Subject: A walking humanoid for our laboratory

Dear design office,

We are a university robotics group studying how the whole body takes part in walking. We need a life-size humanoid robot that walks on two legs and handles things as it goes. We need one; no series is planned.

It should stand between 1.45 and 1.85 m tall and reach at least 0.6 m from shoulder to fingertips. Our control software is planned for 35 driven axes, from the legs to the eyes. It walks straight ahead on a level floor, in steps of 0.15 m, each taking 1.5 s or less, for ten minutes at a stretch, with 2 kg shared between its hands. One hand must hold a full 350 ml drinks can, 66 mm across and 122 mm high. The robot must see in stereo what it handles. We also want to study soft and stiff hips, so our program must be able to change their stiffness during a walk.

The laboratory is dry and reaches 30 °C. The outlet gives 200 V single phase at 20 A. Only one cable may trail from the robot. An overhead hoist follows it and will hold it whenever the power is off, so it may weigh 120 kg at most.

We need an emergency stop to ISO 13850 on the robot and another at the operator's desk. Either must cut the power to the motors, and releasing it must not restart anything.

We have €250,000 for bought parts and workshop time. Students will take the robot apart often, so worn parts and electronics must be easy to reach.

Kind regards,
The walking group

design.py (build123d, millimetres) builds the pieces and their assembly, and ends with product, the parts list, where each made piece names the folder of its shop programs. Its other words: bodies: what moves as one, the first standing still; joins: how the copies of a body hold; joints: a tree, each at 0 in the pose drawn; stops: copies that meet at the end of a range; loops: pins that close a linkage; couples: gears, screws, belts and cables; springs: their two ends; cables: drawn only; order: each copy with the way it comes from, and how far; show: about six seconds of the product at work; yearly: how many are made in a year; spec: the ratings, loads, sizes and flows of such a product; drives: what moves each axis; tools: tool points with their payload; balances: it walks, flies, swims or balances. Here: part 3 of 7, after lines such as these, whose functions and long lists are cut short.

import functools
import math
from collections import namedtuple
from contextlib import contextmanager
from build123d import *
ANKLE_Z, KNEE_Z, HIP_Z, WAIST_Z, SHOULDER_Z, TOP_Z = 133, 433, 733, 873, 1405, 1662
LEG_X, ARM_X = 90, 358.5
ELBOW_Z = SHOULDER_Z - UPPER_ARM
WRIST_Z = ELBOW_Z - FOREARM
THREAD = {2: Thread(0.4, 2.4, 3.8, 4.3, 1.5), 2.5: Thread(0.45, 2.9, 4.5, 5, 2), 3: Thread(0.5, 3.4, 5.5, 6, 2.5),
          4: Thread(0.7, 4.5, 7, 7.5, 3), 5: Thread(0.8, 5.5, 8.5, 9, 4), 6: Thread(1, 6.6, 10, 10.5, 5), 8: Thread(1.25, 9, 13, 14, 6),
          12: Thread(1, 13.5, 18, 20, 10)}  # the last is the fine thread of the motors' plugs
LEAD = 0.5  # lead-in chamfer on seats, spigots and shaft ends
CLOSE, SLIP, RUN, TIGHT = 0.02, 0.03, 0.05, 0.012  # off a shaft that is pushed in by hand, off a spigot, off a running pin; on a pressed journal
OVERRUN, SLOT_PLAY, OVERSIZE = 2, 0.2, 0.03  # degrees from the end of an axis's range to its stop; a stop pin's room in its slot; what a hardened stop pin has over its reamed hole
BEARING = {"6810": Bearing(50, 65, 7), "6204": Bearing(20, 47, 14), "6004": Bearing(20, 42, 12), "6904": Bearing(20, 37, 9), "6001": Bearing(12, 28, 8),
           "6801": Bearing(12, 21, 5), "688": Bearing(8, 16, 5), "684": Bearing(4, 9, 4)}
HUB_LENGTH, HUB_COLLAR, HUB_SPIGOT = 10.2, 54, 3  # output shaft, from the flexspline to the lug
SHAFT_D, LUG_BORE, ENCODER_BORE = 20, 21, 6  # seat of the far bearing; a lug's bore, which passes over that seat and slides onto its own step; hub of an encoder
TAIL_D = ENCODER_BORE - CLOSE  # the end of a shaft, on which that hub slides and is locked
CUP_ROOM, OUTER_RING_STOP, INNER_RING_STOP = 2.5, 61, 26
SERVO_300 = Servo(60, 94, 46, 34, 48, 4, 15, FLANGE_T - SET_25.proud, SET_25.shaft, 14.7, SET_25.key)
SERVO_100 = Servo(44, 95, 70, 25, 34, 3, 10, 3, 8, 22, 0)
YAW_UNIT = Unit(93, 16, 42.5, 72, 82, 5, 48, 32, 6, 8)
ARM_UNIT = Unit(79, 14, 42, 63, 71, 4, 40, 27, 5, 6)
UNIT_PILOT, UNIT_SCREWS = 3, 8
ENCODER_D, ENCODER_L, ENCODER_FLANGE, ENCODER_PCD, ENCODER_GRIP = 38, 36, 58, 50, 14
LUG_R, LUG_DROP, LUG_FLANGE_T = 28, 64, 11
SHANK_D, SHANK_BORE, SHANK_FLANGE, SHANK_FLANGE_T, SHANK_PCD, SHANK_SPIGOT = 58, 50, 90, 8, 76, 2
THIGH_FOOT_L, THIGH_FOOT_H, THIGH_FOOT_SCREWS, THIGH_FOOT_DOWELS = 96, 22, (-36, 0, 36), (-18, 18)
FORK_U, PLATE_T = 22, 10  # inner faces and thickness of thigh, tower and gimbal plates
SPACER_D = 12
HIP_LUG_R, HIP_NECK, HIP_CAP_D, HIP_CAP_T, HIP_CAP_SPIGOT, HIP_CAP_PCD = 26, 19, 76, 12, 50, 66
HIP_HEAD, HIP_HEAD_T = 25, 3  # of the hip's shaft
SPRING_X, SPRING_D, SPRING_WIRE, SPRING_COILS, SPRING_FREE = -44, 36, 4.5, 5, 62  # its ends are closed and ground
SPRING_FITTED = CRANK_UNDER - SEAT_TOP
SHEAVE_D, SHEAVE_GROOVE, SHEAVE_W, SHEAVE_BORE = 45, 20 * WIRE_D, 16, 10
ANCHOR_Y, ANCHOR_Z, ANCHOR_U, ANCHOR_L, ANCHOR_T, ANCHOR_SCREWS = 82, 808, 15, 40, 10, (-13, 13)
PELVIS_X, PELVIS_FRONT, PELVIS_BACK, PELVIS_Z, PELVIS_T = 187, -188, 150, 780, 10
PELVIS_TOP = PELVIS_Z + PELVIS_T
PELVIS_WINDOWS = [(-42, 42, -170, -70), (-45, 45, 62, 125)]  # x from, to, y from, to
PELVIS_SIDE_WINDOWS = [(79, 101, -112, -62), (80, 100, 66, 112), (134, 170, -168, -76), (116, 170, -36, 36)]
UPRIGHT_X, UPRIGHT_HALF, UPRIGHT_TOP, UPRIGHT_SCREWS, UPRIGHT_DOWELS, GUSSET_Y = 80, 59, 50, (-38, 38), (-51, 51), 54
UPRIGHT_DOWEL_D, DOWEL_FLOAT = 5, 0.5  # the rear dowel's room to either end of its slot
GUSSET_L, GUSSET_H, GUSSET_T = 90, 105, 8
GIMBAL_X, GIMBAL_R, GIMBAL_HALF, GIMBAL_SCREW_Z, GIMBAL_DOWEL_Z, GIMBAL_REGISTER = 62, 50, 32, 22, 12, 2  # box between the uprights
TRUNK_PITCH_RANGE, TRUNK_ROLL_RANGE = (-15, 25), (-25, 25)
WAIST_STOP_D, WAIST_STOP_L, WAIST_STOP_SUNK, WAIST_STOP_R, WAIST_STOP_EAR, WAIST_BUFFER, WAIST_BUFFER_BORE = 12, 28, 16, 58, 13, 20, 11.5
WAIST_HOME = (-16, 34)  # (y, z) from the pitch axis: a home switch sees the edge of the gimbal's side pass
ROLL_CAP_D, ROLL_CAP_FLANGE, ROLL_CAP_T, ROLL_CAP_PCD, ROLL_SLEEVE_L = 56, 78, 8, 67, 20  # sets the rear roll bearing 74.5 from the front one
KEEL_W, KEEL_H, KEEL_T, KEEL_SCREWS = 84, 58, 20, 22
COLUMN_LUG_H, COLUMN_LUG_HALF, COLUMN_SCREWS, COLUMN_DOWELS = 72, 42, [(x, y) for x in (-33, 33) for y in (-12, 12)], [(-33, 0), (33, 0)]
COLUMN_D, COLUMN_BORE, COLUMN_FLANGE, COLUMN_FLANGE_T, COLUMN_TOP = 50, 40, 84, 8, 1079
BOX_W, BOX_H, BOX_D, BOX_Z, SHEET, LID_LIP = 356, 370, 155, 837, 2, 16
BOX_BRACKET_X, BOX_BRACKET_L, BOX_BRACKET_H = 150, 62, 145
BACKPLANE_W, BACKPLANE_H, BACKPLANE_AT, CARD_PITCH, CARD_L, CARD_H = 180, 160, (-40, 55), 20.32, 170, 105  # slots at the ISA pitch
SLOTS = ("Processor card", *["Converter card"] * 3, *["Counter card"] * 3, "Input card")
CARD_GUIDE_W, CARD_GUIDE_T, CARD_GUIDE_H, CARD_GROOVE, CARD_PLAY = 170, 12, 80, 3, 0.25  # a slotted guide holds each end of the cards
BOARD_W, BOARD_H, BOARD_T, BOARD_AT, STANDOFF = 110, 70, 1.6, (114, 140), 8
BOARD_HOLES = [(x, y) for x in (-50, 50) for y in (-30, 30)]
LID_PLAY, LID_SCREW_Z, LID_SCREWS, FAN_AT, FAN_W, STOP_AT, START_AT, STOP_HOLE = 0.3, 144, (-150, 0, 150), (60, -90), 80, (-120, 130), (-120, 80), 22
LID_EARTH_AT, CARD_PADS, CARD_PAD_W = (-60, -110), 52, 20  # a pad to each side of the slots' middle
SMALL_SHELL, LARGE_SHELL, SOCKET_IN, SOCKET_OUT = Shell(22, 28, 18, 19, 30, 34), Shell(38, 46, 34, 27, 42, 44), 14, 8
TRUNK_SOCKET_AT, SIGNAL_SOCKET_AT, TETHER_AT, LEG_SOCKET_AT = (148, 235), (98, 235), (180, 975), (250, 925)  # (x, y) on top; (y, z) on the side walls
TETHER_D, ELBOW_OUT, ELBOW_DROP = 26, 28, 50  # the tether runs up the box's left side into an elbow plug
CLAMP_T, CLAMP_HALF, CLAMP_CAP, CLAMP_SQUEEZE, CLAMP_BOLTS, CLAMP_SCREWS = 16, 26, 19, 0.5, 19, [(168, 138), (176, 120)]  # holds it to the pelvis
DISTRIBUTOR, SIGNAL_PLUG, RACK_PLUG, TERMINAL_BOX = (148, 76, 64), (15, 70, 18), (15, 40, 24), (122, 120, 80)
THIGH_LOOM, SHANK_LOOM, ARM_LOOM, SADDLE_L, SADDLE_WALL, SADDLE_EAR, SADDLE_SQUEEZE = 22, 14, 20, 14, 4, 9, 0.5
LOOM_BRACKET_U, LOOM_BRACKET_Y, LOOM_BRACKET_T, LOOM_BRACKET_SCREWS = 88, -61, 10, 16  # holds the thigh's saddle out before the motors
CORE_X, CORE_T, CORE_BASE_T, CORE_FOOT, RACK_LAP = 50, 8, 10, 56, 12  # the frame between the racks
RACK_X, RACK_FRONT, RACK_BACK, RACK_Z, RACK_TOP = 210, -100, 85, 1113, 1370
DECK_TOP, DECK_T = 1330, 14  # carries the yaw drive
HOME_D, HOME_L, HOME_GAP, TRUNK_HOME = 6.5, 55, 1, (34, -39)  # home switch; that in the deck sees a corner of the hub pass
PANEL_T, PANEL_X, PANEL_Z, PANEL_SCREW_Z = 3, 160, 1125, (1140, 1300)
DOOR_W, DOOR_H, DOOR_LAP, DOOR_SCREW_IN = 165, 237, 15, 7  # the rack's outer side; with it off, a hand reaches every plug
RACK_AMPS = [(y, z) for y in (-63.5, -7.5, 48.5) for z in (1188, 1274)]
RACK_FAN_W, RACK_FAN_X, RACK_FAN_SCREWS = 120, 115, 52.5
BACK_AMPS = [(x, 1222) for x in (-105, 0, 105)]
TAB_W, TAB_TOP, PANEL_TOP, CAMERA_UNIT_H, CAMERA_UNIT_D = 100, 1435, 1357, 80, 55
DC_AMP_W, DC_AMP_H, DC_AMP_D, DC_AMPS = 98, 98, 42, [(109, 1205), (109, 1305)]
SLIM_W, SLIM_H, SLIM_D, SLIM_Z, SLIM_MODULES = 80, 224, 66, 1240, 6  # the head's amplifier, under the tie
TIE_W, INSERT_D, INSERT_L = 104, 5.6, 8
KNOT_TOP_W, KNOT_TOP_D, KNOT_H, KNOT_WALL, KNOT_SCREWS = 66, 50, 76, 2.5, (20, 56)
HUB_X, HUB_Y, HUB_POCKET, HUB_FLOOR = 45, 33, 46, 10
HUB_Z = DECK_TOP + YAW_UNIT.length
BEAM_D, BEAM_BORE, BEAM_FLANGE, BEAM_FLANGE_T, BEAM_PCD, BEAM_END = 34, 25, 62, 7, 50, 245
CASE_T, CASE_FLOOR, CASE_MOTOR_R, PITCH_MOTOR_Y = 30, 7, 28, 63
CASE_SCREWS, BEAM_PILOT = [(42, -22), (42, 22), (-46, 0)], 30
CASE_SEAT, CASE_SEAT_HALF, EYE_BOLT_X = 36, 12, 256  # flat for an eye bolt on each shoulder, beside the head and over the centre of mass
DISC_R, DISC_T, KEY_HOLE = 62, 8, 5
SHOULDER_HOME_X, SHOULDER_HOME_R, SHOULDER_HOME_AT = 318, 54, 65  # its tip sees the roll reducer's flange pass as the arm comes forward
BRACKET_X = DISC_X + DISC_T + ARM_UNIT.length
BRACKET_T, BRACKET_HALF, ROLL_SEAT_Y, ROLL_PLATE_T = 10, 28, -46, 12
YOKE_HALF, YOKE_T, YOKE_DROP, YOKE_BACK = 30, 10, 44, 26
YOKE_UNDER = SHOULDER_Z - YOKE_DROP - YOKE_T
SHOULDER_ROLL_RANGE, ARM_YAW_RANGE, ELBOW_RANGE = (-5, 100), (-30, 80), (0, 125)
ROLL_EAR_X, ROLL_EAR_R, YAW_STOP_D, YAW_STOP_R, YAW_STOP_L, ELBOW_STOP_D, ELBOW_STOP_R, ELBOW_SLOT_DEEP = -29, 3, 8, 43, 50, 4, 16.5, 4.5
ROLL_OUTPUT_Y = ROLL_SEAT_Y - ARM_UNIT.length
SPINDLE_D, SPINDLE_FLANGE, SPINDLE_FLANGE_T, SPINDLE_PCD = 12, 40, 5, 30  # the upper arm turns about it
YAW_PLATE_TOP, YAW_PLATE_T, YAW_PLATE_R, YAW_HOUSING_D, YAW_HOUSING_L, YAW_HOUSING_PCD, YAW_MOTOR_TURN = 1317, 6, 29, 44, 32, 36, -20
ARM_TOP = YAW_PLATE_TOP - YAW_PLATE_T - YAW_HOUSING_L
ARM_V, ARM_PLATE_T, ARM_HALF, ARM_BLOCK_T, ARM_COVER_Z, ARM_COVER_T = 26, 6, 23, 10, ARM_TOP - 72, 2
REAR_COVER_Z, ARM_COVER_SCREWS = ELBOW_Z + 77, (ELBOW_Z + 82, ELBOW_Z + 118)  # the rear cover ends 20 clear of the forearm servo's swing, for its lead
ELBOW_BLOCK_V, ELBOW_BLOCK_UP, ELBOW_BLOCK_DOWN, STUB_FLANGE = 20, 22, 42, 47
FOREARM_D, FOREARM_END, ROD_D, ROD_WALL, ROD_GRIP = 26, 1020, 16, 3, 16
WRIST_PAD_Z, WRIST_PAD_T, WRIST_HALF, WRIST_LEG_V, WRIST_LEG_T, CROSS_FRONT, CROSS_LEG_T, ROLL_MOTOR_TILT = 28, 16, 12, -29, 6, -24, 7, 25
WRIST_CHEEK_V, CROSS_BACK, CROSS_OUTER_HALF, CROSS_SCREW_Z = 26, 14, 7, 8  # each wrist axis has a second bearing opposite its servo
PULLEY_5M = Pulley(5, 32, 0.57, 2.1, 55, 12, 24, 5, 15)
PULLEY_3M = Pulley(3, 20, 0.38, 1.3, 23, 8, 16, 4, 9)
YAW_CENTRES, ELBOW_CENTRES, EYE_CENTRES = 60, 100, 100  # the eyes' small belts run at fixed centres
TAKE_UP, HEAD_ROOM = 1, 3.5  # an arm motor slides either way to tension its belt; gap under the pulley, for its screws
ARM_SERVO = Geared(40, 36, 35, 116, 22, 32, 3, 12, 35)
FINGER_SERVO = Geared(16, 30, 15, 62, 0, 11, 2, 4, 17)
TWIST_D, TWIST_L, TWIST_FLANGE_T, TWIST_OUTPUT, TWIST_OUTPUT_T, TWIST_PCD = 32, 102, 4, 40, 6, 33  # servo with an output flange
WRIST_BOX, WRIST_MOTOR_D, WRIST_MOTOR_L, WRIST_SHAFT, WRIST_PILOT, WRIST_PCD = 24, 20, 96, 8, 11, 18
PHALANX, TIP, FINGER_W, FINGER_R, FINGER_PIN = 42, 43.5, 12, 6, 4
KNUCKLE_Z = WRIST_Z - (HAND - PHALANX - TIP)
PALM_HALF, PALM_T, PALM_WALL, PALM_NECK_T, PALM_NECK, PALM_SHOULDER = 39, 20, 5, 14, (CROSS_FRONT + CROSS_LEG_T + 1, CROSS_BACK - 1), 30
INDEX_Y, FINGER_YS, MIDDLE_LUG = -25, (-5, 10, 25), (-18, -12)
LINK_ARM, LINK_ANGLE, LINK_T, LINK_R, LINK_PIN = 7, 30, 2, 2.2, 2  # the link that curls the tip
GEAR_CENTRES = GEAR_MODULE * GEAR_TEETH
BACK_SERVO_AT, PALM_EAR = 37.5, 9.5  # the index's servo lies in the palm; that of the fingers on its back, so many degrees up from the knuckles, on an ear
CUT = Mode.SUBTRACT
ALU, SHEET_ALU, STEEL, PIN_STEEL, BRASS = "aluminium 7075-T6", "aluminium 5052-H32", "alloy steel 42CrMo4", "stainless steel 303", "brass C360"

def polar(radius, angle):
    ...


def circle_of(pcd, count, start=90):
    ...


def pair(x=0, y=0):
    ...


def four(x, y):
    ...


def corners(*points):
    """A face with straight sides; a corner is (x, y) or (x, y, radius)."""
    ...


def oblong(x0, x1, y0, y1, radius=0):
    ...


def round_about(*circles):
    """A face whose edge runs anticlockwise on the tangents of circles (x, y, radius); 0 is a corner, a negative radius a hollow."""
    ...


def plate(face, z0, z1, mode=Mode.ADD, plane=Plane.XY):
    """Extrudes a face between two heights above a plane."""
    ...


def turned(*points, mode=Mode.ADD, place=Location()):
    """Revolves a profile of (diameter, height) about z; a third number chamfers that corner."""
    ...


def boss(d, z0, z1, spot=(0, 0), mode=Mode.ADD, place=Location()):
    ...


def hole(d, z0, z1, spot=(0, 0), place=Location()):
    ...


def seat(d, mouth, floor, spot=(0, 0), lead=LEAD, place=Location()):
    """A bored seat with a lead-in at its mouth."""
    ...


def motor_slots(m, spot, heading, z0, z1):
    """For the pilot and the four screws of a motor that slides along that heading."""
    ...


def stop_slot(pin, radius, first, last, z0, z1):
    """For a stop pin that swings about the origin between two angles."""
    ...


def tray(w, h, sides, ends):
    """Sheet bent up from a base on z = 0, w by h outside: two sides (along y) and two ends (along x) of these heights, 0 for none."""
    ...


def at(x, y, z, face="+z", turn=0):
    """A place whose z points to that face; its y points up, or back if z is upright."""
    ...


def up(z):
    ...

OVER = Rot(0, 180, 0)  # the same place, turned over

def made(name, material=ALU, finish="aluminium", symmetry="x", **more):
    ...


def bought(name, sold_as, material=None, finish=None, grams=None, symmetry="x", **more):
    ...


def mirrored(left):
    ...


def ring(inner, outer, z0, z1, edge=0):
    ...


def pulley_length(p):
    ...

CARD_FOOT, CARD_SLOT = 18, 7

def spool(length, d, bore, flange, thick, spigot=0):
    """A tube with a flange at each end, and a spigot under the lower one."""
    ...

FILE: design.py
@made("Hip spring", "spring steel", "blackened steel")
def make_hip_spring():
    return ring(SPRING_D - 2 * SPRING_WIRE, SPRING_D, 0, SPRING_FITTED)


@made("Spacer")
def make_spacer():
    with BuildPart() as spacer:
        turned((0, -FORK_U), (SPACER_D, -FORK_U, LEAD), (SPACER_D, FORK_U, LEAD), (0, FORK_U))
    return spacer.part


@made("Wire pin", STEEL, "blackened steel")
def make_wire_pin():
    """The ropes' eyes lie in its neck."""
    neck = ANCHOR_U - ANCHOR_T / 2
    with BuildPart() as pin:
        turned((0, -FORK_U), (SPACER_D + 2, -FORK_U, LEAD), (SPACER_D + 2, -neck), (SPACER_D - 2, -neck), (SPACER_D - 2, neck), (SPACER_D + 2, neck), (SPACER_D + 2, FORK_U, LEAD), (0, FORK_U))
    return pin.part


@made("Anchor pin", STEEL, "blackened steel")
def make_anchor_pin():
    """Slides through both anchors and the extensor's eyes; a washer and screw keep it."""
    end = ANCHOR_U + ANCHOR_T / 2
    with BuildPart() as pin:
        turned((0, -end - 3), (SPACER_D + 2, -end - 3, LEAD), (SPACER_D + 2, -end), (SHEAVE_BORE - SLIP, -end), (SHEAVE_BORE - SLIP, end, LEAD), (0, end))
    return pin.part


@made("Sheave axle", STEEL, "blackened steel")
def make_sheave_axle():
    with BuildPart() as axle:
        turned((0, -FORK_U), (SHEAVE_BORE - SLIP, -FORK_U, LEAD), (SHEAVE_BORE - SLIP, SHEAVE_W / 2), (SPACER_D + 1, SHEAVE_W / 2), (SPACER_D + 1, FORK_U, LEAD), (0, FORK_U))
    return axle.part


@made("Sheave spacer", PIN_STEEL, "bright steel")
def make_sheave_spacer():
    return ring(SHEAVE_BORE, SPACER_D + 1, -FORK_U, -SHEAVE_W / 2)


@made("Hip cap")
def make_hip_cap():
    """z = 0 lies on the thigh plate."""
    near = BEARING["6004"]
    with BuildPart() as cap:
        turned((near.outer, -PLATE_T, LEAD), (HIP_CAP_SPIGOT - SLIP, -PLATE_T, LEAD), (HIP_CAP_SPIGOT - SLIP, 0), (HIP_CAP_D, 0), (HIP_CAP_D, HIP_CAP_T, 1),
               (near.outer - 6, HIP_CAP_T), (near.outer - 6, near.width - PLATE_T), (near.outer, near.width - PLATE_T))
    return cap.part


@made("Hip shaft", STEEL, "blackened steel")
def make_hip_shaft():
    """It carries no torque, and its load stands still in the inner rings, so it is pushed in by hand up to its head. A set screw in the lug bears in its neck."""
    d, end, tail = SHAFT_D - CLOSE, FORK_U + BEARING["6004"].width, FORK_U + PLATE_T + HIP_CAP_T + ENCODER_GRIP
    with BuildPart() as shaft:
        turned((0, -end), (d, -end, 1), (d, -4), (HIP_NECK, -4), (HIP_NECK, 4), (d, 4), (d, end), (HIP_HEAD, end), (HIP_HEAD, end + HIP_HEAD_T, LEAD), (TAIL_D, end + HIP_HEAD_T),
               (TAIL_D, tail, LEAD), (0, tail))
    return shaft.part


@made("Hip lug")
def make_hip_lug():
    top = PELVIS_Z - HIP_Z
    with BuildPart() as lug:
        plate(round_about((0, 0, HIP_LUG_R), (HIP_LUG_R, top, 0), (-HIP_LUG_R, top, 0)), 1 - FORK_U, FORK_U - 1)
        boss(INNER_RING_STOP, -FORK_U, FORK_U)
        seat(SHAFT_D, FORK_U, -FORK_U)
    return lug.part


@made("Wire anchor")
def make_wire_anchor():
    """Two of them stand on the pelvis, astride the window for the extensor's ropes, and carry the pin for their eyes."""
    half, foot = ANCHOR_L / 2, PELVIS_TOP - ANCHOR_Z
    with BuildPart() as anchor:
        plate(round_about((-half, foot, 0), (half, foot, 0), (half - 3, -6, 3), (0, 0, 10), (3 - half, -6, 3)), -ANCHOR_T / 2, ANCHOR_T / 2)
        hole(SHEAVE_BORE, -ANCHOR_T / 2, ANCHOR_T / 2)
    return anchor.part


# ================================================================ looms
def loom_saddle(d):
    """Presses a loom that runs along y onto the face z = 0."""
    ear, groove = d / 2 + SADDLE_EAR, d - SADDLE_SQUEEZE
    with BuildPart() as saddle:
        plate(corners((-ear, 0), (ear, 0), (ear, d + SADDLE_WALL, 1), (-ear, d + SADDLE_WALL, 1)), -SADDLE_L / 2, SADDLE_L / 2, plane=Plane.XZ)
        plate(round_about((-d / 2, 0, 0), (d / 2, 0, 0), (0, groove - d / 2, d / 2)), -SADDLE_L / 2, SADDLE_L / 2, CUT, Plane.XZ)
    return saddle.part


@made("Thigh saddle", "PA12", "black plastic")
def make_thigh_saddle():
    return loom_saddle(THIGH_LOOM)


@made("Shank saddle", "PA12", "black plastic")
def make_shank_saddle():
    return loom_saddle(SHANK_LOOM)


@made("Arm saddle", "PA12", "black plastic")
def make_arm_saddle():
    return loom_saddle(ARM_LOOM)


@made("Loom bracket", finish="black anodised aluminium", symmetry="z")
def make_loom_bracket():
    """Lies on the knee cap, and reaches out in front of the outer thigh plate."""
    root, end, back, front = FORK_U - 1, LOOM_BRACKET_U + THIGH_LOOM / 2 + SADDLE_EAR, LOOM_BRACKET_Y + SADDLE_L / 2, LOOM_BRACKET_Y - SADDLE_L / 2
    with BuildPart() as bracket:
        plate(corners((-root, front, 3), (end, front, 3), (end, back, 3), (root, back, 4), (root, -THIGH_FOOT_L / 2), (-root, -THIGH_FOOT_L / 2)), -LOOM_BRACKET_T / 2, LOOM_BRACKET_T / 2)
    return bracket.part


# ================================================================ pelvis and waist
@made("Pelvis plate")
def make_pelvis_plate():
    with BuildPart() as pelvis:
        plate(oblong(-PELVIS_X, PELVIS_X, PELVIS_FRONT, PELVIS_BACK, 10), 0, PELVIS_T)
        for x0, x1, y0, y1 in PELVIS_WINDOWS + PELVIS_SIDE_WINDOWS + [(-x1, -x0, y0, y1) for x0, x1, y0, y1 in PELVIS_SIDE_WINDOWS]:
            plate(oblong(x0, x1, y0, y1, min(10, (x1 - x0) / 2 - 0.5)), 0, PELVIS_T, CUT)
        with BuildSketch() as slots:
            with Locations((0, UPRIGHT_DOWELS[-1])), Locations(*pair(UPRIGHT_X + PLATE_T / 2)):
                SlotCenterToCenter(2 * DOWEL_FLOAT, UPRIGHT_DOWEL_D + CLOSE, 90)
        extrude(slots.sketch, amount=PELVIS_T, mode=CUT)
    return pelvis.part


@made("Keel")
def make_keel():
    """Stiffens the plate between the hips."""
    with BuildPart() as keel:
        plate(corners((-KEEL_W / 2, 0), (10 - KEEL_W / 2, -KEEL_H, 5), (KEEL_W / 2 - 10, -KEEL_H, 5), (KEEL_W / 2, 0)), -KEEL_T / 2, KEEL_T / 2)
        plate(oblong(6 - KEEL_SCREWS, KEEL_SCREWS - 6, 12 - KEEL_H, -14, 8), -KEEL_T / 2, KEEL_T / 2, CUT)
    return keel.part


def upright_outline():
    low = PELVIS_TOP - WAIST_Z
    return corners((-UPRIGHT_HALF, low), (UPRIGHT_HALF, low), (UPRIGHT_HALF, UPRIGHT_TOP, 20), (-UPRIGHT_HALF, UPRIGHT_TOP, 20))


@made("Drive upright")
def make_drive_upright():
    with BuildPart() as upright:
        plate(upright_outline(), 0, PLATE_T)
        seat(BEARING["6810"].outer, PLATE_T, 0)
    return upright.part


@made("Idle upright")
def make_idle_upright():
    far = BEARING["6904"]
    with BuildPart() as upright:
        plate(upright_outline(), 0, PLATE_T)
        seat(far.outer, 0, far.width)
        hole(far.outer - 4, 0, PLATE_T)
        hole(HOME_D, 0, PLATE_T, WAIST_HOME)
        stop_slot(WAIST_BUFFER, WAIST_STOP_R, *(270 + end for end in TRUNK_PITCH_RANGE), 0, PLATE_T)
    return upright.part


bought("Waist buffer", f"polyurethane buffer tube {WAIST_BUFFER_BORE} x {WAIST_BUFFER}, 95 Shore A", "TPU", "#c9b24a rubber",
       3)(functools.partial(ring, WAIST_BUFFER_BORE, WAIST_BUFFER, 0, WAIST_STOP_L - WAIST_STOP_SUNK - 1))


def gusset(length, height):
    with BuildPart() as rib:
        plate(corners((0, 0), (length, 0), (length, 16, 5), (length / 3, height, 5), (0, height)), -GUSSET_T / 2, GUSSET_T / 2)
        hole(length // 3, -GUSSET_T / 2, GUSSET_T / 2, (0.42 * length, 36))
    return rib.part


@made("Gusset", symmetry="z")
def make_gusset():
    return gusset(GUSSET_L, GUSSET_H)

@made("Box bracket", symmetry="z")
def make_box_bracket():
    return gusset(BOX_BRACKET_L, BOX_BRACKET_H)


def gimbal_outline():
    with BuildSketch() as outline:
        Circle(GIMBAL_R)
        Rectangle(2 * GIMBAL_X, 2 * GIMBAL_HALF)
        fillet(outline.vertices().filter_by(lambda v: GIMBAL_HALF - 1 < abs(v.Y) and 1 < abs(v.X) < GIMBAL_X - 1), 10)
    return outline.sketch


@made("Gimbal front")
def make_gimbal_front():
    with BuildPart() as front:
        plate(gimbal_outline(), 0, PLATE_T)
        seat(BEARING["6810"].outer, PLATE_T, 0)
    return front.part


@made("Gimbal back")
def make_gimbal_back():
    with BuildPart() as back:
        plate(gimbal_outline(), 0, PLATE_T)
        seat(ROLL_CAP_D, PLATE_T, 0)
    return back.part


@made("Roll cap")
def make_roll_cap():
    """z = 0 is the inner face of the gimbal's back. The pitch drive's peak puts 3.3 kN on the 6204 in it, which bears 6.6 kN."""
    far = BEARING["6204"]
    floor = ROLL_SLEEVE_L + far.width
    with BuildPart() as cap:
        turned((far.outer + 1, 0), (ROLL_CAP_D - SLIP, 0, LEAD), (ROLL_CAP_D - SLIP, PLATE_T), (ROLL_CAP_FLANGE, PLATE_T), (ROLL_CAP_FLANGE, PLATE_T + ROLL_CAP_T, LEAD),
               (ROLL_CAP_D, PLATE_T + ROLL_CAP_T), (ROLL_CAP_D, floor + 3, 1), (far.outer - 6, floor + 3), (far.outer - 6, floor), (far.outer, floor), (far.outer, ROLL_SLEEVE_L),
               (far.outer + 1, ROLL_SLEEVE_L - 1))
    return cap.part


@made("Roll sleeve", PIN_STEEL, "bright steel")
def make_roll_sleeve():
    return ring(SHAFT_D + 0.1, INNER_RING_STOP, 0, ROLL_SLEEVE_L, 0.3)


def gimbal_side(abutment, bore):
    """Its register sets the front and back plates apart."""
    with BuildPart() as side:
        plate(oblong(-FORK_U - PLATE_T, FORK_U + PLATE_T, -GIMBAL_HALF, GIMBAL_HALF), GIMBAL_X, UPRIGHT_X - 1)
        plate(oblong(-FORK_U, FORK_U, -GIMBAL_HALF, GIMBAL_HALF), GIMBAL_X - GIMBAL_REGISTER, GIMBAL_X)
        boss(abutment, UPRIGHT_X - 1, UPRIGHT_X)
        seat(bore, UPRIGHT_X, GIMBAL_X - GIMBAL_REGISTER)
    return side.part


@made("Gimbal drive side")
def make_gimbal_drive_side():
    return gimbal_side(HUB_COLLAR, LUG_BORE)


@made("Gimbal idle side")
def make_gimbal_idle_side():
    """Its ear carries the pitch axis's stop pin."""
    foot, root = -GIMBAL_HALF, WAIST_STOP_EAR + 13
    with BuildPart() as side:
        add(gimbal_side(INNER_RING_STOP - 2, SHAFT_D))
        plate(round_about((0, -WAIST_STOP_R, WAIST_STOP_EAR), (root, foot - 8, -8), (root + 4, foot, 0), (root + 4, foot + 2, 0), (-root - 4, foot + 2, 0), (-root - 4, foot, 0), (-root, foot - 8, -8)),
              GIMBAL_X, UPRIGHT_X - 1)
    return side.part


@made("Waist pin", STEEL, "blackened steel")
def make_waist_pin():
    end, pressed = UPRIGHT_X + BEARING["6904"].width, SHAFT_D + 0.05
    with BuildPart() as pin:
        turned((0, GIMBAL_X), (pressed, GIMBAL_X, LEAD), (pressed, UPRIGHT_X - 1), (SHAFT_D + TIGHT, UPRIGHT_X), (SHAFT_D + TIGHT, end, LEAD), (0, end))
    return pin.part


@made("Column lug")
def make_column_lug():
    with BuildPart() as lug:
        plate(round_about((0, 0, LUG_R), (LUG_R + 14, 38, -14), (COLUMN_LUG_HALF, COLUMN_LUG_H - 16, 0), (COLUMN_LUG_HALF, COLUMN_LUG_H, 0), (-COLUMN_LUG_HALF, COLUMN_LUG_H, 0),
                          (-COLUMN_LUG_HALF, COLUMN_LUG_H - 16, 0), (-LUG_R - 14, 38, -14)), 1 - FORK_U, FORK_U - 1)
        boss(HUB_COLLAR, FORK_U - 1, FORK_U)
        boss(INNER_RING_STOP, -FORK_U, 1 - FORK_U)
        seat(LUG_BORE, FORK_U, -FORK_U)
    return lug.part


@made("Column", finish="grey anodised aluminium")
def make_column():
    """The lower screws and their driver pass through the upper flange, whose own screws stand a quarter turn on."""
    length = COLUMN_TOP - WAIST_Z - COLUMN_LUG_H
    with BuildPart() as column:
        add(spool(length, COLUMN_D, COLUMN_BORE, COLUMN_FLANGE, COLUMN_FLANGE_T))
        for spot in COLUMN_SCREWS:
            hole(THREAD[6].head + 1, length - COLUMN_FLANGE_T, length, spot)
    return column.part


# ================================================================ computer box; x to the robot's right, y up, z back
BOX_AT = at(0, PELVIS_BACK, BOX_Z, "+y")
BOX_X, BOX_TOP = BOX_W / 2 - SHEET - LID_PLAY, BOX_Z + BOX_H / 2 - SHEET - LID_PLAY
BOX_SOCKETS = {"tether": ("Tether", LARGE_SHELL, at(BOX_X, *TETHER_AT, "+x"))}  # kind, shell, place
for side, way, face in (("left", 1, "+x"), ("right", -1, "-x")):
    BOX_SOCKETS |= {f"{side} leg": ("Signal", LARGE_SHELL, at(way * BOX_X, *LEG_SOCKET_AT, face)),
                    f"{side} rack": ("Loom", SMALL_SHELL, at(way * TRUNK_SOCKET_AT[0], TRUNK_SOCKET_AT[1], BOX_TOP)),
                    f"{side} rack signal": ("Signal", LARGE_SHELL, at(way * SIGNAL_SOCKET_AT[0], SIGNAL_SOCKET_AT[1], BOX_TOP))}
TETHER_X, TETHER_Y = BOX_X + SOCKET_OUT + ELBOW_OUT, TETHER_AT[0]


@made("Computer box", SHEET_ALU, "black paint")
def make_computer_box():
    with BuildPart() as box:
        tray(2 * BOX_X, 2 * (BOX_TOP - BOX_Z), BOX_D - 2.5 * SHEET, BOX_D - 2.5 * SHEET)
        for _, shell, socket in BOX_SOCKETS.values():
            hole(shell.hole, -SHEET, 0, place=BOX_AT.inverse() * socket)
    return box.part


@made("Computer lid", SHEET_ALU, "black paint")
def make_computer_lid():
    """The fan blows in through the lower slots; the air leaves by the upper ones."""
    with BuildPart() as lid:
        tray(BOX_W, BOX_H, LID_LIP + 2, LID_LIP + 2)
        with BuildSketch():
            with Locations(FAN_AT), GridLocations(0, 9, 1, 7):
                SlotOverall(60, 5)
            with Locations((40, 145)), GridLocations(70, 9, 3, 5):
                SlotOverall(60, 5)
            with Locations(STOP_AT, START_AT):
                Circle(STOP_HOLE / 2 + 0.2)
        extrude(amount=SHEET, mode=CUT)
    return lid.part


@made("Tether clamp", finish="black anodised aluminium")
def make_tether_clamp():
    """Lies under the pelvis's corner and reaches round the box; the origin is on the tether."""
    inner, front, box = CLAMP_SCREWS[0][0] - 9 - TETHER_X, CLAMP_SCREWS[1][1] - 9 - TETHER_Y, PELVIS_BACK - 2 - TETHER_Y
    with BuildPart() as clamp:
        plate(corners((inner, front, 5), (-CLAMP_HALF, front, 5), (CLAMP_HALF, box, 5), (CLAMP_HALF, -CLAMP_SQUEEZE), (-CLAMP_HALF, -CLAMP_SQUEEZE), (-CLAMP_HALF, box, 6), (inner, box, 5)), -CLAMP_T, 0)
        hole(TETHER_D - 2 * CLAMP_SQUEEZE, -CLAMP_T, 0)
    return clamp.part


@made("Tether clamp cap", finish="black anodised aluminium")
def make_tether_clamp_cap():
    with BuildPart() as cap:
        plate(corners((-CLAMP_HALF, CLAMP_SQUEEZE), (CLAMP_HALF, CLAMP_SQUEEZE), (CLAMP_HALF, CLAMP_CAP, 2), (-CLAMP_HALF, CLAMP_CAP, 2)), -CLAMP_T, 0)
        hole(TETHER_D - 2 * CLAMP_SQUEEZE, -CLAMP_T, 0)
    return cap.part


@made("Card pad", "rubber NR", "black rubber")
def make_card_pad():
    """Two of them on the lid press the cards squarely into their slots."""
    with BuildPart() as pad:
        plate(oblong(-CARD_GUIDE_W / 2, CARD_GUIDE_W / 2, 0, BOX_D - 2 * SHEET - CARD_FOOT - CARD_H + 1), -CARD_PAD_W / 2, CARD_PAD_W / 2)
    return pad.part


CARD_GUIDE_SCREWS = [(x, CARD_GUIDE_T / 2) for x in (-3 * CARD_PITCH, 3 * CARD_PITCH)]


@made("Card guide", "PA12", "white plastic")
def make_card_guide():
    """Its grooves, in the face y = 0, take the cards' ends; the air passes through the windows between them."""
    with BuildPart() as guide:
        plate(oblong(-CARD_GUIDE_W / 2, CARD_GUIDE_W / 2, 0, CARD_GUIDE_T), 0, CARD_GUIDE_H)
        half = BOARD_T / 2 + CARD_PLAY
        with BuildSketch(Plane.XZ), GridLocations(CARD_PITCH, 0, len(SLOTS), 1):
            add(corners((-half, CARD_FOOT), (half, CARD_FOOT), (half, CARD_GUIDE_H - 3), (half + 1, CARD_GUIDE_H), (-half - 1, CARD_GUIDE_H), (-half, CARD_GUIDE_H - 3)))
        extrude(amount=CARD_GROOVE + CARD_PLAY, dir=(0, 1, 0), mode=CUT)
        with BuildSketch(Plane.XZ), GridLocations(CARD_PITCH, 0, len(SLOTS) - 1, 1):
            add(oblong(-6.5, 6.5, CARD_FOOT, CARD_GUIDE_H - 7, 3))
        extrude(amount=CARD_GUIDE_T, dir=(0, 1, 0), mode=CUT)
        for spot in CARD_GUIDE_SCREWS:
            hole(INSERT_D, 0, INSERT_L + 2, spot)
    return guide.part


@made("Interlock board", "FR4", "green plastic")
def make_interlock_board():
    with BuildPart() as board:
        plate(oblong(-BOARD_W / 2, BOARD_W / 2, -BOARD_H / 2, BOARD_H / 2), 0, BOARD_T)
        for spot in BOARD_HOLES:
            hole(3.2, 0, BOARD_T, spot)
    return board.part


# ================================================================ trunk
CORE_FRONT, CORE_BACK, DECK_Z = RACK_FRONT + SHEET, RACK_BACK - SHEET, DECK_TOP - DECK_T
RACK_Y, RACK_WALL = (RACK_FRONT + RACK_BACK) / 2, RACK_X - SHEET
RACK_AT = at(RACK_WALL, RACK_Y, (RACK_Z + RACK_TOP) / 2, "-x")
DOOR_AT, DOOR_SCREWS = RACK_AT * OVER, [(x * (DOOR_W / 2 - DOOR_SCREW_IN), y * (DOOR_H / 2 - DOOR_SCREW_IN)) for x in (-1, 1) for y in (-1, 0, 1)]
AMP_SCREW, BACK_AMP_SCREW = 36, 45
# A distribution box on the back panel covers the two ways into each rack, one for the amplifiers' power leads and one for their signals
DISTRIBUTOR_X, DISTRIBUTOR_Z, DISTRIBUTOR_LID, DISTRIBUTOR_ROOM, RACK_INLET, RACK_HOLE, RACK_LEADS_PCD = 132, 1330, 3, 42, 35, 34, 20
BACK_JUNCTION_AT, BACK_JUNCTION_SCREWS = at(DISTRIBUTOR_X, RACK_BACK + PANEL_T, DISTRIBUTOR_Z, "+y"), four(62, 26)
RACK_INLETS = {"power": (DISTRIBUTOR_X + RACK_INLET, DISTRIBUTOR_Z), "signal": (DISTRIBUTOR_X - RACK_INLET, DISTRIBUTOR_Z)}
# Where the looms leave that box: its face, and the place on it. None leaves upward, where the shoulders sweep
BACK_WAYS = {"arm": ("+z", -56, -18), "leg": ("+z", -26, -18), "waist": ("+z", -4, -24), "waist signal": ("+z", 10, -24), "mains": ("+z", 30, -18), "signals": ("+z", 56, -18),
             "roll": ("+z", -60, 16), "roll signal": ("+z", -44, 16), "pitch": ("+z", -28, 16), "pitch signal": ("+z", -14, 16), "home": ("+z", 0, 16),
             "head amplifier": ("+z", 20, 16), "head": ("+z", 42, 16), "neck": ("+z", 60, 16),
             "supply": ("-x", -26, -18), "hand amplifier": ("-x", 18, -16), "hand signal": ("-x", 18, 10), "arm amplifier": ("-x", -6, -16), "arm signal": ("-x", -6, 10),
             "yaw": ("+x", -14, -12), "yaw signal": ("+x", -14, 8), "camera": ("+x", 10, 0)}
# A fan blows in through slots in the floor, and the air leaves over the deck: 15 l/s take 150 W away at 9 K
RACK_FAN_AT, RACK_VENTS, VENT_L, VENT_W, VENT_PITCH = at(RACK_FAN_X, RACK_Y, RACK_Z + SHEET), 10, 92, 7, 10


@made("Core base")
def make_core_base():
    with BuildPart() as base:
        plate(oblong(CORE_T - CORE_X, CORE_X - CORE_T, -CORE_FOOT, CORE_FOOT), 0, CORE_BASE_T)
        hole(COLUMN_BORE, 0, CORE_BASE_T)
    return base.part


@made("Core side", symmetry="z")
def make_core_side():
    low = RACK_Z + 2 * SHEET
    with BuildPart() as side:
        plate(corners((-CORE_FOOT, COLUMN_TOP), (CORE_FOOT, COLUMN_TOP), (CORE_BACK, low), (CORE_BACK, DECK_Z), (CORE_FRONT, DECK_Z), (CORE_FRONT, low)), -CORE_T / 2, CORE_T / 2)
        for y, z in RACK_AMPS:
            plate(oblong(y - 17, y + 17, z - 24, z + 24, 8), -CORE_T / 2, CORE_T / 2, CUT)
    return side.part


@made("Yaw deck")
def make_yaw_deck():
    with BuildPart() as deck:
        plate(oblong(-CORE_X, CORE_X, CORE_FRONT, CORE_BACK), -DECK_T, 0)
        seat(YAW_UNIT.pilot, 0, -UNIT_PILOT)
        seat(SERVO_300.pilot, -DECK_T, 0)
        hole(HOME_D, -DECK_T, 0, TRUNK_HOME)
    return deck.part


@made("Left rack cover", SHEET_ALU, "#b4b9ae paint", symmetry=None)
def make_left_rack_cover():
    """z points inward. The front and back walls lap the core's edge, and clear the screws and nuts in the panels."""
    with BuildPart() as cover:
        tray(RACK_BACK - RACK_FRONT, RACK_TOP - RACK_Z, RACK_WALL - CORE_X + RACK_LAP, RACK_WALL - CORE_X - 2)
        plate(oblong(DOOR_LAP - DOOR_W / 2, DOOR_W / 2 - DOOR_LAP, DOOR_LAP - DOOR_H / 2, DOOR_H / 2 - DOOR_LAP, 6), 0, SHEET, CUT)
        for x, z in RACK_INLETS.values():
            hole(RACK_HOLE, -SHEET, 0, place=RACK_AT.inverse() * at(x, RACK_BACK, z, "+y"))
        for amplifiers, spread, y, face in ((DC_AMPS, AMP_SCREW, RACK_FRONT, "-y"), (BACK_AMPS, BACK_AMP_SCREW, RACK_BACK, "+y")):
            for x, z in ((x, z + way * spread) for x, z in amplifiers if x > 0 for way in (-1, 1)):
                hole(THREAD[4].head + 3, -SHEET, 0, place=RACK_AT.inverse() * at(x, y, z, face))
        for spot in BACK_JUNCTION_SCREWS:
            hole(THREAD[4].head + 3, -PANEL_T - SHEET, 0, spot, RACK_AT.inverse() * BACK_JUNCTION_AT)
        with BuildSketch(Plane(RACK_AT.inverse() * RACK_FAN_AT * up(-SHEET))):
            with GridLocations(0, VENT_PITCH, 1, RACK_VENTS):
                SlotOverall(VENT_L, VENT_W)
        extrude(amount=SHEET, mode=CUT)
    return cover.part


@made("Right rack cover", SHEET_ALU, "#b4b9ae paint")
def make_right_rack_cover():
    return mirrored(make_left_rack_cover())


@made("Rack door", SHEET_ALU, "#b4b9ae paint")
def make_rack_door():
    with BuildPart() as door:
        plate(oblong(-DOOR_W / 2, DOOR_W / 2, -DOOR_H / 2, DOOR_H / 2, 3), 0, SHEET)
    return door.part


@bought("Grommet", "open cable grommet 30 x 34 x 2", "rubber NBR", "black rubber", 3)
def make_grommet():
    # guards the leads where they enter a rack
    bore, rim, lip = RACK_HOLE - 4, RACK_HOLE + 3, 1.5
    with BuildPart() as grommet:
        turned((bore, -SHEET - lip), (rim, -SHEET - lip, 1), (rim, -SHEET), (RACK_HOLE, -SHEET), (RACK_HOLE, 0), (rim, 0), (rim, lip, 1), (bore, lip))
    return grommet.part


def panel():
    """Carries the amplifiers, and on its tab the knot or the camera unit; y = 0 at its lower edge."""
    top, tab = PANEL_TOP - PANEL_Z, TAB_TOP - PANEL_Z
    return corners((-PANEL_X, 0, 5), (PANEL_X, 0, 5), (PANEL_X, top, 5), (TAB_W / 2, top, 3), (KNOT_TOP_W / 2, tab, 5), (-KNOT_TOP_W / 2, tab, 5), (-TAB_W / 2, top, 3), (-PANEL_X, top, 5))


@made("Chest panel", SHEET_ALU, "black paint")
def make_chest_panel():
    with BuildPart() as chest:
        plate(panel(), 0, PANEL_T)
    return chest.part


@made("Back panel", SHEET_ALU, "black paint")
def make_back_panel():
    with BuildPart() as back:
        plate(panel(), 0, PANEL_T)
        (w, h, _), level = DISTRIBUTOR, DISTRIBUTOR_Z - PANEL_Z
        plate(oblong(-DISTRIBUTOR_X - w / 2, DISTRIBUTOR_X + w / 2, level - h / 2, level + h / 2, 3), 0, PANEL_T)
        for x, z in RACK_INLETS.values():
            for way in (-1, 1):
                hole(RACK_HOLE + 5, 0, PANEL_T, (way * x, z - PANEL_Z))
    return back.part


@made("Tie", SHEET_ALU, "black paint")
def make_tie():
    with BuildPart() as tie:
        tray(TIE_W, PANEL_TOP - PANEL_Z, SLIM_D + SHEET - 0.5, 0)
    return tie.part


@made("Knot", "PA12", "#c0392b paint")
def make_knot():
    """A shell that is open at the back, where z = 0; y = 0 at its foot."""
    deep = SLIM_D + SHEET
    with BuildPart() as knot:
        for wall, mode in ((0, Mode.ADD), (KNOT_WALL, CUT)):
            for y, w, d in ((wall, TIE_W, deep), (KNOT_H - wall, KNOT_TOP_W, KNOT_TOP_D)):
                with BuildSketch(Plane.XZ.offset(-y)):
                    add(corners((wall - w / 2, 0), (w / 2 - wall, 0), (w / 2 - wall, d - wall, 10 - wall), (wall - w / 2, d - wall, 10 - wall)))
            loft(ruled=True, mode=mode)
        for y in KNOT_SCREWS:
            boss(12, 0, deep - (deep - KNOT_TOP_D) * (y + 6) / KNOT_H - 0.3, (0, y))
            hole(INSERT_D, 0, INSERT_L + 2, (0, y))
    return knot.part


@made("Shoulder hub")
def make_shoulder_hub():
    high = 2 * (SHOULDER_Z - HUB_Z)
    with BuildPart() as hub:
        plate(oblong(-HUB_X, HUB_X, -HUB_Y, HUB_Y, 6), 0, high)
        hole(HUB_POCKET, HUB_FLOOR, high)
        for face in ("+x", "-x"):
            hole(BEAM_PILOT, HUB_X - SHANK_SPIGOT - 0.5, HUB_X, place=at(0, 0, high / 2, face))
    return hub.part


# ================================================================ arm
@made("Shoulder tube")
def make_shoulder_tube():
    """The screws into the hub, and their driver, pass through the outer flange."""
    length, spigot = BEAM_END - HUB_X, BEAM_PILOT - SLIP
    with BuildPart() as tube:
        turned((BEAM_BORE, -SHANK_SPIGOT), (spigot, -SHANK_SPIGOT, LEAD), (spigot, 0), (BEAM_FLANGE, 0, LEAD), (BEAM_FLANGE, BEAM_FLANGE_T), (BEAM_D, BEAM_FLANGE_T),
               (BEAM_D, length - BEAM_FLANGE_T), (BEAM_FLANGE, length - BEAM_FLANGE_T), (BEAM_FLANGE, length, LEAD), (spigot, length), (spigot, length + SHANK_SPIGOT, LEAD),
               (BEAM_BORE, length + SHANK_SPIGOT))
        for spot in circle_of(BEAM_PCD, 4):
            hole(THREAD[5].cbore, length - BEAM_FLANGE_T, length, spot)
    return tube.part


@made("Belt case", symmetry="y")
def make_belt_case():
    slot, bay = PULLEY_3M.flange / 2 + 1, SERVO_100.pcd / 2 + 4 + TAKE_UP
    half, side = CASE_SEAT_HALF, CASE_SEAT - 10
    with BuildPart() as case:
        plate(round_about((-half, -side, 10), (half, -side, 10), (PITCH_MOTOR_Y, 0, CASE_MOTOR_R), (half, side, 10), (-half, side, 10), (*CASE_SCREWS[2], 7)), 0, CASE_T)
        with BuildSketch(Plane.XY.offset(CASE_FLOOR)):
            SlotCenterPoint((PITCH_MOTOR_Y / 2, 0), (0, 0), 2 * slot)
            with Locations((PITCH_MOTOR_Y, 0)):
                Circle(bay)
        extrude(amount=CASE_T, mode=CUT)
        motor_slots(SERVO_100, (PITCH_MOTOR_Y, 0), 0, 0, CASE_FLOOR)
        seat(BEAM_PILOT, 0, SHANK_SPIGOT + 0.5)
    return case.part


@made("Shoulder disc", symmetry="y")
def make_shoulder_disc():
    """A key reaches the pitch motor's screws through it."""
    with BuildPart() as disc:
        plate(round_about((0, 0, DISC_R), (PITCH_MOTOR_Y, 0, CASE_MOTOR_R)), 0, DISC_T)
        for x, y in circle_of(SERVO_100.pcd, 4, 45):
            hole(KEY_HOLE, 0, DISC_T, (PITCH_MOTOR_Y + x, y))
        seat(ARM_UNIT.pilot, DISC_T, 0)
        for way in (-1, 1):
            hole(HOME_D, 0, DISC_T, polar(SHOULDER_HOME_R, way * (90 + SHOULDER_HOME_AT)))
    return disc.part


@made("Shoulder bracket", symmetry="y")
def make_shoulder_bracket():
    """z = 0 seats the roll reducer; the wall behind it is screwed to the pitch reducer."""
    wall, lean = BRACKET_X - ARM_X, math.radians(OVERRUN - SHOULDER_ROLL_RANGE[0])
    ear = (YOKE_DROP - ROLL_EAR_R + ROLL_EAR_X * math.sin(lean)) / math.cos(lean)
    with BuildPart() as bracket:
        plate(round_about((0, 0, ARM_UNIT.od / 2 + 0.5), (ROLL_EAR_X, ear, ROLL_EAR_R), (wall - 5, 0, 2), (ROLL_EAR_X, -ear, ROLL_EAR_R)), -ROLL_PLATE_T, 0)
        plate(oblong(wall, wall + BRACKET_T, -BRACKET_HALF, BRACKET_HALF), ROLL_SEAT_Y - ARM_UNIT.output / 2 - 2, -ROLL_PLATE_T)
        seat(ARM_UNIT.pilot, 0, -UNIT_PILOT)
        seat(SERVO_100.pilot, -ROLL_PLATE_T, 0)
    return bracket.part


@made("Yoke front", finish="black anodised aluminium")
def make_yoke_front():
    low = YOKE_UNDER - SHOULDER_Z
    with BuildPart() as front:
        plate(round_about((-YOKE_HALF, low, 0), (YOKE_HALF, low, 0), (0, 0, YOKE_HALF)), 0, YOKE_T)
        hole(SPINDLE_D, 0, YOKE_T)
    return front.part


@made("Yoke floor", finish="black anodised aluminium")
def make_yoke_floor():
    with BuildPart() as floor:
        plate(round_about((-YOKE_HALF, ROLL_OUTPUT_Y, 0), (YOKE_HALF, ROLL_OUTPUT_Y, 0), (0, 0, YOKE_BACK)), 0, YOKE_T)
        plate(oblong(-10, 10, ROLL_OUTPUT_Y + 20, -30, 8), 0, YOKE_T, CUT)
        seat(SPINDLE_D, 0, YOKE_T)
    return floor.part


@made("Arm spindle", STEEL, "blackened steel")
def make_arm_spindle():
    low = ARM_TOP - YOKE_UNDER
    with BuildPart() as spindle:
        turned((0, low), (SPINDLE_D, low, LEAD), (SPINDLE_D, -SPINDLE_FLANGE_T), (SPINDLE_FLANGE, -SPINDLE_FLANGE_T, LEAD), (SPINDLE_FLANGE, 0), (SPINDLE_D - SLIP, 0), (SPINDLE_D - SLIP, 4, LEAD), (0, 4))
        plate(oblong(-SPINDLE_D, SPINDLE_D, SPINDLE_D / 2 - 0.5, SPINDLE_D), -SPINDLE_FLANGE_T - 8, -SPINDLE_FLANGE_T - 1, CUT)
    return spindle.part


YAW_PULLEY_Z = YOKE_UNDER - SPINDLE_FLANGE_T


@made("Spindle spacer", PIN_STEEL, "bright steel")
def make_spindle_spacer():
    return ring(SPINDLE_D + 0.1, 15.5, 0, YAW_PULLEY_Z - pulley_length(PULLEY_5M) - YAW_PLATE_TOP + YAW_PLATE_T)


@made("Yaw motor plate", finish="black anodised aluminium")
def make_yaw_motor_plate():
    with BuildPart() as mount:
        plate(round_about((0, 0, YAW_PLATE_R), (0, YAW_CENTRES, YAW_PLATE_R)), -YAW_PLATE_T, 0)
        hole(BEARING["6001"].outer - 3, -YAW_PLATE_T, 0)
        motor_slots(ARM_SERVO, (0, YAW_CENTRES), 90, -YAW_PLATE_T, 0)
    return mount.part


@made("Yaw housing")
def make_yaw_housing():
    pair, top = BEARING["6001"], YAW_HOUSING_L
    with BuildPart() as housing:
        turned((pair.outer, 0, LEAD), (YAW_HOUSING_D, 0, LEAD), (YAW_HOUSING_D, top, LEAD), (pair.outer, top, LEAD), (pair.outer, top - pair.width), (pair.outer - 3, top - pair.width),
               (pair.outer - 3, pair.width), (pair.outer, pair.width))
    return housing.part


@made("Arm block", finish="black anodised aluminium")
def make_arm_block():
    with BuildPart() as block:
        plate(oblong(-ARM_V, ARM_V, -ARM_HALF, ARM_HALF), -ARM_BLOCK_T, 0)
        hole(BEARING["6001"].outer - 3, -ARM_BLOCK_T, 0)
    return block.part


def arm_plate(carries_motor):
    """z = 0 is the inner face; the elbow's bearing goes in from there."""
    top, pivot = ARM_TOP - ELBOW_Z, BEARING["6801"]
    with BuildPart() as side:
        plate(round_about((0, 0, ARM_HALF), (ARM_HALF, top, 0), (-ARM_HALF, top, 0)), 0, ARM_PLATE_T)
        seat(pivot.outer, 0, pivot.width)
        hole(pivot.outer - 3, 0, ARM_PLATE_T)
        if carries_motor:
            motor_slots(ARM_SERVO, (0, ELBOW_CENTRES), 90, 0, ARM_PLATE_T)
        else:
            seat(ARM_SERVO.motor + 1 + 2 * TAKE_UP, 0, ARM_PLATE_T, (0, ELBOW_CENTRES))
            stop_slot(ELBOW_STOP_D, ELBOW_STOP_R, 180, 360, 0, ELBOW_SLOT_DEEP)
        plate(oblong(-11, 11, 26, 66, 8), 0, ARM_PLATE_T, CUT)
    return side.part


@made("Inner arm plate", finish="black anodised aluminium")
def make_inner_arm_plate():
    return arm_plate(True)


@made("Outer arm plate", finish="black anodised aluminium")
def make_outer_arm_plate():
    return arm_plate(False)


def arm_cover(low):
    with BuildPart() as cover:
        plate(oblong(-ARM_V - ARM_PLATE_T - 1, ARM_V + ARM_PLATE_T + 1, 0, ARM_TOP - low, 2), 0, ARM_COVER_T)
    return cover.part


@made("Arm cover", SHEET_ALU, "black paint")
def make_arm_cover():
    return arm_cover(ARM_COVER_Z)


@made("Rear arm cover", SHEET_ALU, "black paint")
def make_rear_arm_cover():
    return arm_cover(REAR_COVER_Z)


@made("Elbow block")
def make_elbow_block():
    with BuildPart() as block:
        plate(oblong(-ELBOW_BLOCK_V, ELBOW_BLOCK_V, -ARM_HALF, ARM_HALF), -ELBOW_BLOCK_DOWN, ELBOW_BLOCK_UP)
        seat(TWIST_D, -ELBOW_BLOCK_DOWN, ELBOW_BLOCK_UP)
        for face in ("+x", "-x"):
            hole(SPINDLE_D, ELBOW_BLOCK_V - 2.5, ELBOW_BLOCK_V, place=at(0, 0, 0, face))
    return block.part


def elbow_stub(length):
    """z = 0 lies on the elbow block."""
    flange, shoulder = ARM_V - ELBOW_BLOCK_V - 1, ARM_V - ELBOW_BLOCK_V
    with BuildPart() as stub:
        turned((0, -2), (SPINDLE_D - SLIP, -2, LEAD), (SPINDLE_D - SLIP, 0), (STUB_FLANGE, 0), (STUB_FLANGE, flange), (14.5, flange), (14.5, shoulder), (SPINDLE_D, shoulder),
               (SPINDLE_D, shoulder + length, LEAD), (0, shoulder + length))
        if length > ARM_PLATE_T:
            plate(oblong(-SPINDLE_D, SPINDLE_D, SPINDLE_D / 2 - 0.5, SPINDLE_D), shoulder + length - 8, shoulder + length, CUT)
    return stub.part


@made("Elbow drive stub", STEEL, "blackened steel")
def make_elbow_drive_stub():
    return elbow_stub(ARM_SERVO.shaft_length)


@made("Elbow idle stub", STEEL, "blackened steel")
def make_elbow_idle_stub():
    return elbow_stub(BEARING["6801"].width)


FOREARM_TOP = ELBOW_Z - ELBOW_BLOCK_DOWN - TWIST_FLANGE_T - TWIST_OUTPUT_T


@made("Forearm tube")
def make_forearm_tube():
    low = FOREARM_END - FOREARM_TOP
    with BuildPart() as tube:
        turned((ROD_D, low, LEAD), (FOREARM_D, low, 1), (FOREARM_D, -4), (TWIST_OUTPUT, -4), (TWIST_OUTPUT, 0), (ROD_D, 0, LEAD))
    return tube.part


@made("Forearm rod", "aluminium 6061-T6")
def make_forearm_rod():
    return ring(ROD_D - 2 * ROD_WALL, ROD_D, 0, FOREARM_END + ROD_GRIP - WRIST_Z - WRIST_PAD_Z)


@made("Wrist bracket", symmetry="z")
def make_wrist_bracket():
    top, leg = WRIST_PAD_Z + WRIST_PAD_T, WRIST_LEG_V + WRIST_LEG_T
    with BuildPart() as bracket:
        plate(corners((WRIST_LEG_V, -WRIST_HALF), (leg, -WRIST_HALF), (leg, WRIST_PAD_Z, 4.5), (WRIST_CHEEK_V, WRIST_PAD_Z), (WRIST_CHEEK_V, top), (WRIST_LEG_V, top, 8)), -WRIST_HALF, WRIST_HALF)
        seat(ROD_D, top, WRIST_PAD_Z, place=at(0, 0, 0, "+y"))
        hole(WRIST_PILOT, WRIST_LEG_V, leg, place=at(0, 0, 0, "+x"))
    return bracket.part


def wrist_bearing_plate(outline):
    """z = 0 is the face toward the hand; the bearing goes in from there."""
    pivot = BEARING["688"]
    with BuildPart() as side:
        plate(outline, 0, WRIST_LEG_T)
        seat(pivot.outer, 0, pivot.width, lead=0.3)
        hole(pivot.outer - 3, 0, WRIST_LEG_T)
    return side.part


@made("Wrist cheek")
def make_wrist_cheek():
    top = WRIST_PAD_Z + WRIST_PAD_T
    return wrist_bearing_plate(round_about((0, 0, WRIST_HALF), (WRIST_HALF, top, 0), (-WRIST_HALF, top, 0)))


CROSS_V, CROSS_OUTER_V = WRIST_LEG_V + WRIST_LEG_T + 1, WRIST_CHEEK_V - 1 - WRIST_LEG_T
# The back plate's screws, seen from behind: two into the cross's inner leg, one into its outer
CROSS_SCREWS = [(-CROSS_V - CROSS_LEG_T / 2, -CROSS_SCREW_Z), (-CROSS_V - CROSS_LEG_T / 2, CROSS_SCREW_Z), (-CROSS_OUTER_V - WRIST_LEG_T / 2, 0)]


@made("Wrist back plate", symmetry="y")
def make_wrist_back_plate():
    low, high, outer = CROSS_SCREWS
    return wrist_bearing_plate(round_about((*low, CROSS_LEG_T / 2), (*high, CROSS_LEG_T / 2), (0, 0, WRIST_HALF), (*outer, WRIST_LEG_T / 2), (0, 0, WRIST_HALF)))

@made("Left wrist cross", symmetry=None)
def make_left_wrist_cross():
    """A fork round the palm's neck, which the back plate closes. Its outer leg is lower, for the hand to roll under it."""
    side, front, outer = CROSS_V + CROSS_LEG_T, CROSS_FRONT + CROSS_LEG_T, CROSS_OUTER_V + WRIST_LEG_T
    with BuildPart() as cross:
        plate(corners((CROSS_V, CROSS_FRONT, 3), (outer, CROSS_FRONT, 3), (outer, CROSS_BACK), (CROSS_OUTER_V, CROSS_BACK), (CROSS_OUTER_V, front, 3.5), (side, front, 3.5), (side, CROSS_BACK),
                      (CROSS_V, CROSS_BACK)), -WRIST_HALF, WRIST_HALF)
        for z0, z1 in ((-WRIST_HALF, -CROSS_OUTER_HALF), (CROSS_OUTER_HALF, WRIST_HALF)):
            plate(oblong(WRIST_HALF + 2, outer, CROSS_FRONT, CROSS_BACK), z0, z1, CUT)
        hole(WRIST_SHAFT, CROSS_V, outer, place=at(0, 0, 0, "+x"))
        hole(WRIST_PILOT, CROSS_FRONT, front, place=at(0, 0, 0, "+y"))
    return cross.part


@made("Right wrist cross")
def make_right_wrist_cross():
    return mirrored(make_left_wrist_cross())


# ================================================================ hand; the palm has x back, y up and z outward, from the knuckles
LINK_FOOT = polar(LINK_ARM, -LINK_ANGLE)  # (v, z) of the link's pin on the palm; that on the tip mirrors it
LINK_L = math.hypot(2 * LINK_FOOT[0], PHALANX)
BACK_SERVO = polar(GEAR_CENTRES, BACK_SERVO_AT)  # (v, z)


@made("Left palm", symmetry=None)
def make_left_palm():
    wrist, inside, lug, edge = WRIST_Z - KNUCKLE_Z, PALM_HALF - PALM_WALL, -8, FINGER_R + 3
    shoulder, half = wrist - PALM_SHOULDER, PALM_T / 2
    with BuildPart() as palm:
        plate(corners((-PALM_HALF, lug), (-inside, lug), (-inside, edge, 2.5), (MIDDLE_LUG[0], edge, 2.5), (MIDDLE_LUG[0], lug), (MIDDLE_LUG[1], lug), (MIDDLE_LUG[1], edge, 2.5), (inside, edge, 2.5),
                      (inside, lug), (PALM_HALF, lug), (PALM_HALF, shoulder - 16, 10), (PALM_NECK[1], shoulder + 4, 8), (PALM_NECK[1], wrist + 8), (PALM_NECK[0], wrist + 8),
                      (PALM_NECK[0], shoulder + 4, 8), (-PALM_HALF, shoulder - 10, 10)), -half, half)
        for z0, z1 in ((-half, -PALM_NECK_T / 2), (PALM_NECK_T / 2, half)):
            plate(oblong(-PALM_HALF, PALM_HALF, shoulder - 8, wrist + 8), z0, z1, CUT)
        plate(oblong(-inside, inside, GEAR_CENTRES - 10.5, GEAR_CENTRES + 10.5, 2.5), -half, half, CUT)
        plate(oblong(-PALM_HALF, -inside, GEAR_CENTRES - 2.3, GEAR_CENTRES + 2.3), -2.3, half, CUT)
        plate(oblong(inside, PALM_HALF, BACK_SERVO[1] - PALM_EAR, BACK_SERVO[1] + PALM_EAR), half, BACK_SERVO[0] + PALM_EAR - 2)
        plate(oblong(-3, 18, GEAR_CENTRES + 16, shoulder - 20, 8), -half, half, CUT)
        across = at(0, 0, 0, "+x")
        hole(FINGER_PIN + RUN, -PALM_HALF, PALM_HALF, place=across)
        hole(FINGER_SERVO.shaft + 0.5, inside, PALM_HALF, place=Pos(0, BACK_SERVO[1], BACK_SERVO[0]) * across)
        hole(WRIST_SHAFT, *PALM_NECK, place=Pos(0, wrist) * across)
        for x0, x1 in ((-PALM_HALF, -inside), (inside, PALM_HALF)):
            hole(LINK_PIN, x0, x1, place=Pos(0, LINK_FOOT[1], LINK_FOOT[0]) * across)
    return palm.part


@made("Right palm")
def make_right_palm():
    return mirrored(make_left_palm())


@made("Phalanx")
def make_phalanx():
    """Hangs from the knuckle at the origin; its far end is half as thick, and laps the tip."""
    with BuildPart() as phalanx:
        plate(round_about((0, 0, FINGER_R), (0, -PHALANX, FINGER_R)), -FINGER_W / 2, FINGER_W / 2)
        plate(oblong(-10, 10, -PHALANX - 10, 10.5 - PHALANX), -RUN, FINGER_W, CUT)
        hole(FINGER_PIN, -FINGER_W, FINGER_W)
        hole(FINGER_PIN + 0.1, -FINGER_W, FINGER_W, (0, -PHALANX))
    return phalanx.part


@made("Fingertip")
def make_fingertip():
    x, y = LINK_FOOT
    with BuildPart() as tip:
        plate(round_about((0, 0, FINGER_R), (-x, y, 2.5), (-FINGER_R - 4, -9.5, -4), (0, FINGER_R - TIP, FINGER_R), (FINGER_R + 4, -9.5, -4), (x, y, 2.5)), -FINGER_W / 2, FINGER_W / 2)
        plate(oblong(-12, 12, -FINGER_R - 1, 10), -FINGER_W, RUN, CUT)
        hole(FINGER_PIN, -FINGER_W, FINGER_W)
        for side in (-1, 1):
            hole(LINK_PIN, -FINGER_W, FINGER_W, (side * x, y))
    return tip.part


@made("Finger link", "stainless steel 304", "bright steel")
def make_finger_link():
    with BuildPart() as link:
        plate(round_about((0, 0, LINK_R), (0, -LINK_L, LINK_R)), -LINK_T / 2, LINK_T / 2)
        for y in (0, -LINK_L):
            hole(LINK_PIN + 0.1, -LINK_T, LINK_T, (0, y))
    return link.part
